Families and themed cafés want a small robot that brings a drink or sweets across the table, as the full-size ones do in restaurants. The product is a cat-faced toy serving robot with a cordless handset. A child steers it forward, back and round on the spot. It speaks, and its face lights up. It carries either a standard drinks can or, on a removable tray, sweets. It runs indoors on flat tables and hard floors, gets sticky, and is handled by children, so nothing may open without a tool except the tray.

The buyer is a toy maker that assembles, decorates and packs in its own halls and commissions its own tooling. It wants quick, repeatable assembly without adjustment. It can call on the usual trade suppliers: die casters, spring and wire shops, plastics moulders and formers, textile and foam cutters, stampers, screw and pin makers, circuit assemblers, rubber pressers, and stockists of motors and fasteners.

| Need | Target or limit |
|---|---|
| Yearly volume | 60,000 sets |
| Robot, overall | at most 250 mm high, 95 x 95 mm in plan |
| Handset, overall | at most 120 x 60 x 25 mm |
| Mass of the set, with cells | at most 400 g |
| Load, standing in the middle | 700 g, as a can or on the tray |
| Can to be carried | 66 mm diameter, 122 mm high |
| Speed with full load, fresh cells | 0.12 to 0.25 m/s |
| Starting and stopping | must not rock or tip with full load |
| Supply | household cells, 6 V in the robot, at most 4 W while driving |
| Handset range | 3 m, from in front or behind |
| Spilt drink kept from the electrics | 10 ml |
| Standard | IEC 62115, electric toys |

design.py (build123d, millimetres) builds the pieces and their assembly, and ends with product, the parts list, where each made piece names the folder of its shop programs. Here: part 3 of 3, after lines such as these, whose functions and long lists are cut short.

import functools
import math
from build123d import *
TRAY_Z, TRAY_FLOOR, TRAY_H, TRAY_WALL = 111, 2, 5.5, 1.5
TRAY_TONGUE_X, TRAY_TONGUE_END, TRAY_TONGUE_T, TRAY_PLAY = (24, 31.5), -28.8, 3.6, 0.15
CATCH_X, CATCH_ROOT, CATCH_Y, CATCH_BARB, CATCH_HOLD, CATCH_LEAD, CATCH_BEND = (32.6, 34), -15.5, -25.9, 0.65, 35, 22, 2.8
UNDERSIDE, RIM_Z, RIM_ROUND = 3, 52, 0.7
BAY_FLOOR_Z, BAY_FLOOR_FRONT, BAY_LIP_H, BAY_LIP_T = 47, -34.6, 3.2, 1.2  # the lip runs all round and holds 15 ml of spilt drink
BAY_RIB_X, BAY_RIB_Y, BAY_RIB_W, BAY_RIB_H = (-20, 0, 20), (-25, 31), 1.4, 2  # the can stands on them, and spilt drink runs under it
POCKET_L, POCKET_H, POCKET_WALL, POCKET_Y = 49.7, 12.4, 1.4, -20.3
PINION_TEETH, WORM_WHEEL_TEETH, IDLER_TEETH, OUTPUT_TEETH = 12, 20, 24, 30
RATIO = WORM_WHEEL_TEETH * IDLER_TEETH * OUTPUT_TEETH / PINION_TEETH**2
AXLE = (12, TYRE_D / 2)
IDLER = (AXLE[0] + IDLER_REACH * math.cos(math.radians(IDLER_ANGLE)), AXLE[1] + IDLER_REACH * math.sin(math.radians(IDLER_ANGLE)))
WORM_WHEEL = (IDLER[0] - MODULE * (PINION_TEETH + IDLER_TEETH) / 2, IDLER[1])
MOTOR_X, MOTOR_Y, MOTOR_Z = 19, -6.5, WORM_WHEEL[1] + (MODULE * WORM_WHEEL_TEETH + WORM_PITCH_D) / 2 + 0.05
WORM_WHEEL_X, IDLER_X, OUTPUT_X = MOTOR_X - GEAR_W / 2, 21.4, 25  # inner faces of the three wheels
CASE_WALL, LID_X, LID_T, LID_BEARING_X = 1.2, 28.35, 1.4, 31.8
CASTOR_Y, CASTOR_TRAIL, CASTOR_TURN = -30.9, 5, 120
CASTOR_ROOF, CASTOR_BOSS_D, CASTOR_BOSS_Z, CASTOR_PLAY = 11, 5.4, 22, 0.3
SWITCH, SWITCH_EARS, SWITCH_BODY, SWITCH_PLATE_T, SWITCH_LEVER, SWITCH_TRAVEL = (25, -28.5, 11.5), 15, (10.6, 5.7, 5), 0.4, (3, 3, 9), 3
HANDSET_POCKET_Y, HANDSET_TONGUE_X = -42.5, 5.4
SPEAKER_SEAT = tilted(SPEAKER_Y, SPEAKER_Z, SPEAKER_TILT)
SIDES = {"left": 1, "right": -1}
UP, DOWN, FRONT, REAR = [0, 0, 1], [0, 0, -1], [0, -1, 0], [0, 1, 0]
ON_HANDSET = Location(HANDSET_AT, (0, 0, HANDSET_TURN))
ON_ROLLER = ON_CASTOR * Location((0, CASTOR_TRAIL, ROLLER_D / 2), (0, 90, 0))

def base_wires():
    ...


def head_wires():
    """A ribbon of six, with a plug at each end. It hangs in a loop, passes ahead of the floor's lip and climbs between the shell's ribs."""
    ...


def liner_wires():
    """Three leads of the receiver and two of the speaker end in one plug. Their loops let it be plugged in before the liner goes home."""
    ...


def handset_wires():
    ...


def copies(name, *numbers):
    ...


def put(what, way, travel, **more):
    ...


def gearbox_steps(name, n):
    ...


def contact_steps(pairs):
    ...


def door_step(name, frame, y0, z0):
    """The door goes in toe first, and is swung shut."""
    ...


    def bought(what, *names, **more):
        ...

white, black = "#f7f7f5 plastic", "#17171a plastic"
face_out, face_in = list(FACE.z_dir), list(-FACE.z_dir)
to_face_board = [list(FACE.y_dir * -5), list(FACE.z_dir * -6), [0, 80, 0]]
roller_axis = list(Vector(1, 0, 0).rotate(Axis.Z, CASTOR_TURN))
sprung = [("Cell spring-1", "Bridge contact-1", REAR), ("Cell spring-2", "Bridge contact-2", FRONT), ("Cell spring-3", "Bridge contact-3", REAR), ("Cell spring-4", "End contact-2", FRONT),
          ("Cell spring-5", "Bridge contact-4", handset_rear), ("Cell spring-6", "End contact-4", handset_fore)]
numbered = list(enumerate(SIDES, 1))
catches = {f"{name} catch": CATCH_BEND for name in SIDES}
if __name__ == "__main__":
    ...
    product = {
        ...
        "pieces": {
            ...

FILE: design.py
            **bought("JST PH socket S2B-PH-SM4-TB, 2 A", "Two-way socket", finish="#eee8d5 plastic", material="PA6", grams=0.3),
            **bought("JST PH plug PHR-2, 2 A", "Two-way plug", finish=white, material="PA6", grams=0.15),
            **bought("JST PH socket S6B-PH-SM4-TB, 2 A", "Head socket", finish="#eee8d5 plastic", material="PA6", grams=0.6),
            **bought("JST PH plug PHR-6, 2 A", "Head plug", finish=white, material="PA6", grams=0.4),
            **bought("JST PH socket S5B-PH-SM4-TB, 2 A", "Liner socket", finish="#eee8d5 plastic", material="PA6", grams=0.55),
            **bought("JST PH plug PHR-5, 2 A", "Liner plug", finish=white, material="PA6", grams=0.35),
        },
        "bodies": {
            "frame": ["Base-1"],
            **{f"{name} {body}": [f"{piece}-{n}" for piece in pieces] for n, name in numbered for body, pieces in (
                ("wheel", ("Output gear", "Axle", "Wheel", "Tyre")), ("idler", ("Idler gear",)), ("worm wheel", ("Worm wheel",)), ("rotor", ("Motor shaft", "Worm")))},
            "castor": ["Castor fork-1", "Roller pin-1", "Kingpin-1"],
            "roller": ["Castor roller-1"],
            "switch": ["Switch lever-1"],
            "tray": ["Tray-1"],
        },
        "joins": [
            # Worms, output gears, wheels, the castor's two pins and the inserts hold on knurls, the contacts by barbs; the gear pins are also shut in by the lid.
            *[[f"{a}-{n}", f"{b}-{n}", how] for n, _ in numbered for a, b, how in (
                ("Worm", "Motor shaft", "press"), ("Output gear", "Axle", "press"), ("Wheel", "Axle", "press"), ("Tyre", "Wheel", "snap"), ("Motor capacitor", "Motor", "solder"))],
            *[[pin, f"{name.title()} gear case-1", "press"] for n, name in numbered for pin in copies("Gear pin", 2 * n - 1, 2 * n)],
            *[[pin, "Castor fork-1", "press"] for pin in ("Roller pin-1", "Kingpin-1")],
            ["Door insert-1", "Base-1", "press"],
            ["Door insert-2", "Handset back-1", "press"],
            *[[spring, contact, "solder"] for spring, contact, _ in sprung],
            *[[contact, "Base-1", "press"] for contact in copies("Bridge contact", 1, 2, 3) + copies("End contact", 1, 2)],
            *[[contact, "Handset back-1", "press"] for contact in copies("Bridge contact", 4) + copies("End contact", 3, 4)],
            *[[socket_copy, "Main board-1", "solder"] for socket_copy in [*copies("Two-way socket", 1, 2, 3), "Head socket-1"]],
            *[[socket_copy, "Face board-1", "solder"] for socket_copy in ("Head socket-2", "Liner socket-1")],
            *[[f"{kind} plug-{n}", f"{kind} socket-{n}", "press"] for kind, numbers in (("Two-way", (1, 2, 3)), ("Head", (1, 2)), ("Liner", (1,))) for n in numbers],
            ["Speaker gasket-1", "Bay liner-1", "glue"],
            ["Infrared receiver-1", "Bay liner-1", "glue"],
            ["Key surround-1", "Handset front-1", "glue"],
        ],
        "joints": [
            *[{"name": f"{name} {body}", "type": "hinge", "on": "frame", "moves": f"{name} {body}", "at": [way * x, *place], "axis": axis} for name, way in SIDES.items() for body, x, place, axis in (
                ("wheel", LID_X, AXLE, [1, 0, 0]), ("idler", IDLER_X, IDLER, [1, 0, 0]), ("worm wheel", MOTOR_X, WORM_WHEEL, [1, 0, 0]), ("rotor", MOTOR_X, (MOTOR_Y, MOTOR_Z), REAR))],
            {"name": "castor", "type": "hinge", "on": "frame", "moves": "castor", "at": [0, CASTOR_Y, CASTOR_ROOF], "axis": UP},
            {"name": "roller", "type": "hinge", "on": "castor", "moves": "roller", "at": list(ON_ROLLER.position), "axis": roller_axis},
            {"name": "switch", "type": "slide", "on": "frame", "moves": "switch", "at": list(SWITCH), "axis": [1, 0, 0], "range": [-SWITCH_TRAVEL, 0]},
            {"name": "tray", "type": "slide", "on": "frame", "moves": "tray", "at": [0, TRAY_TONGUE_END, TRAY_Z], "axis": REAR, "range": [0, 30], "comes_out": True,
             "holds_by": ["Tray-1", "Bay liner-1"], "after": catches},
        ],
        "limbs": [{"name": f"{name} catch", "of": "Tray-1", "at": [way * sum(CATCH_X) / 2, CATCH_ROOT, TRAY_TONGUE_T / 2], "axis": [0, 0, -way], "range": [0, CATCH_BEND],
                   "box": [[way * (CATCH_X[1] - 0.3) + x, y, z] for x, y, z in ((-1.3, TRAY_TONGUE_END, -1), (1.3, CATCH_ROOT, TRAY_H))]} for name, way in SIDES.items()],
        # The motor drives the wheel and the greased worm all but locks; the train is listed from the wheel backward
        "couples": [{"follows": f"{name} {follower}", "drive": f"{name} {driver}", "ratio": ratio, "between": [f"{a}-{n}", f"{b}-{n}"]} for n, name in numbered for follower, driver, ratio, a, b in (
            ("idler", "wheel", -OUTPUT_TEETH / PINION_TEETH, "Idler gear", "Output gear"), ("worm wheel", "idler", -IDLER_TEETH / PINION_TEETH, "Worm wheel", "Idler gear"),
            ("rotor", "worm wheel", WORM_WHEEL_TEETH, "Worm", "Worm wheel"))],
        # The motor gives 0.7 mN m at its best efficiency and 2.6 at the bridge's limit of 0.75 A; the train passes on 36%.
        # The controller ramps each start and stop over 0.4 s, which is 0.5 m/s2; with 700 g aboard the castor lifts at 1 m/s2 or more
        "drives": [{"joint": f"{name} wheel", "by": [f"Motor-{n}", f"Motor shaft-{n}"], "rated": 0.025, "peak": 0.09, "speed": 12500 * 6 / RATIO} for n, name in numbered],
        "rolls": {"along": FRONT, "wheels": [["left wheel", "Tyre-1"], ["right wheel", "Tyre-2"], ["roller", "Castor roller-1"]]},
        "tools": [{"on": "Bay floor-1", "at": [0, 3, BAY_FLOOR_Z + BAY_RIB_H], "payload_kg": 0.7}],
        "carries": [{"on": [shelf], "newtons": 7} for shelf in ("Bay floor-1", "Tray-1")],  # 700 g on the one or the other
        "beside": ["Handset back-1"],
        # Rails: four AAA cells give 6 V, 1.8 A at most, through the slide switch, a MOSFET against reversed cells and a resettable fuse, to the bridges and the speaker.
        #   Behind a Schottky diode and a store of 220 uF, an AP2204K makes 3.3 V, 50 mA for the ATtiny3224, the two receivers and the face lamps.
        # Motors: one bridge of the DRV8847 each (from 2.7 V), limited to 0.75 A, by a pair of 28 AWG leads from its own socket. No brakes or encoders.
        #   The controller reads both currents and stops a motor that takes over 0.45 A for half a second; a 0.35 A resettable fuse in each motor's lead backs it up.
        # Head: a 30 AWG ribbon of six to the face board: 3.3 V, ground, the receivers' line, two for the speaker (0.17 A, pulsed by a transistor) and the return
        #   of the seven lamps (40 mA, switched by a transistor). Five leads go on from there to the speaker and the rear receiver.
        # Stop: the slide switch cuts all. Handset: two AAA cells give 3 V, through a MOSFET and a fuse, to an ATtiny204, whose transistor pulses the infrared LED with 75 mA.
        "cables": base_wires() + head_wires() + liner_wires() + handset_wires(),
        "order": [
            *contact_steps(sprung), *gearbox_steps("left", 1), *gearbox_steps("right", 2),
            {"group": "castor", "steps": [{"put": ["Castor fork-1"]}, put("Castor roller-1", DOWN, 10), put("Roller pin-1", roller_axis, 10)]},
            {"group": "main board", "steps": [{"put": ["Main board-1"]}, put([*copies("Two-way socket", 1, 2, 3), "Head socket-1"], UP, 5)]},
            {"group": "liner", "steps": [{"put": ["Bay liner-1"]}, put([f"Speaker {part}-1" for part in ("basket", "cone", "gasket", "terminals")], list(SPEAKER_SEAT.z_dir), 8), put("Infrared receiver-1", FRONT, 8)]},
            {"group": "face board", "steps": [{"put": ["Face board-1"]}, put(["Head socket-2", "Liner socket-1"], face_in, 5)]},
            {"group": "tower", "steps": [
                {"put": ["Tower shell-1"]}, put("Ear bezel-1", face_out, 8), put("Face plate-1", face_out, 10), put("Diffuser-1", face_in, 20), put("@face board", face_in, 15),
                put(copies("Face screw", 1, 2), face_in, 10), {"put": ["Head plug-2"], "path": to_face_board}]},
            {"put": ["Base-1"]}, put("Door insert-1", UP, 10),
            *[put(f"@sprung {contact}", DOWN, 20) for _, contact, _ in sprung[:4]], put("End contact-1", DOWN, 20),
            put(["Power switch-1", "Switch lever-1"], UP, 20), put(copies("Switch screw", 1, 2), UP, 15),
            put("@castor", DOWN, 20), put("Kingpin-1", UP, 18), put("Band-1", UP, 35),
            put("@left gearbox", UP, 55), put("@right gearbox", UP, 55), put(copies("Gearbox screw", *range(1, 7)), UP, 40),
            put("@main board", UP, 20), put(copies("Board screw", 1, 2), UP, 15), put(copies("Two-way plug", 1, 2, 3), FRONT, 5),
            # The tower stands on the base, and the bay is still open, when the ribbon is plugged in
            put("@tower", UP, 35), {"put": ["Head plug-1"], "path": [[0, -5, 0], [0, 0, 20], [0, 50, 0]]},
            {"put": ["Bay floor-1"], "path": [[0, 0, 7.2], [0, 4, 0], [0, 0, 10], [0, 80, 0]]}, put(copies("Body screw", 1, 2, 3, 4), DOWN, 45),
            {"put": ["Liner plug-1"], "path": to_face_board}, {"put": ["@liner"], "path": [[0, 1.9, -1.7], [0, 38, 0], [0, 0, 6.5], [0, 40, 0]]}, put(copies("Liner screw", *range(1, 7)), REAR, 20),
            put(copies("Cell", 1, 2, 3, 4), DOWN, 18), door_step("Battery door-1", Location(), POCKET_Y, UNDERSIDE), put("Door screw-1", DOWN, 12),
            put("Tray-1", REAR, 30),
            {"group": "handset", "steps": [
                {"put": ["Handset back-1"]}, put("Door insert-2", UP, 10), *[put(f"@sprung {contact}", DOWN, 20) for _, contact, _ in sprung[4:]], put("End contact-3", DOWN, 20),
                put("Infrared emitter-1", UP, 8), put("Key board-1", UP, 8), put(copies("Key board screw", 1, 2), UP, 10), put("Key mat-1", UP, 8),
                put("Handset front-1", UP, 15), put("Key surround-1", UP, 5), put(copies("Handset screw", 1, 2, 3, 4), DOWN, 20),
                put(copies("Cell", 5, 6), DOWN, 15), door_step("Handset door-1", ON_HANDSET, HANDSET_POCKET_Y, 0), put("Door screw-2", DOWN, 12)]},
            put("@handset", UP, 30),
        ],
        "show": [{"light": True, "seconds": 0.5}, {"move": {"roll": 30, "castor": -CASTOR_TURN}, "seconds": 0.6}, {"move": {"roll": 200}, "seconds": 1.4},
                 {"move": catches, "seconds": 0.1}, {"move": {"tray": 30}, "seconds": 0.7}, {"move": {"tray": 0}, "seconds": 0.6}, {"move": dict.fromkeys(catches, 0), "seconds": 0.1},
                 {"move": {"roll": 170, "castor": 180 - CASTOR_TURN}, "seconds": 0.6}, {"move": {"roll": 0}, "seconds": 1.4}],
        "spec": {"size": [None, None, 222], "grams": 360, "volts": 6, "watts": 4, "use": "toy"},
    }
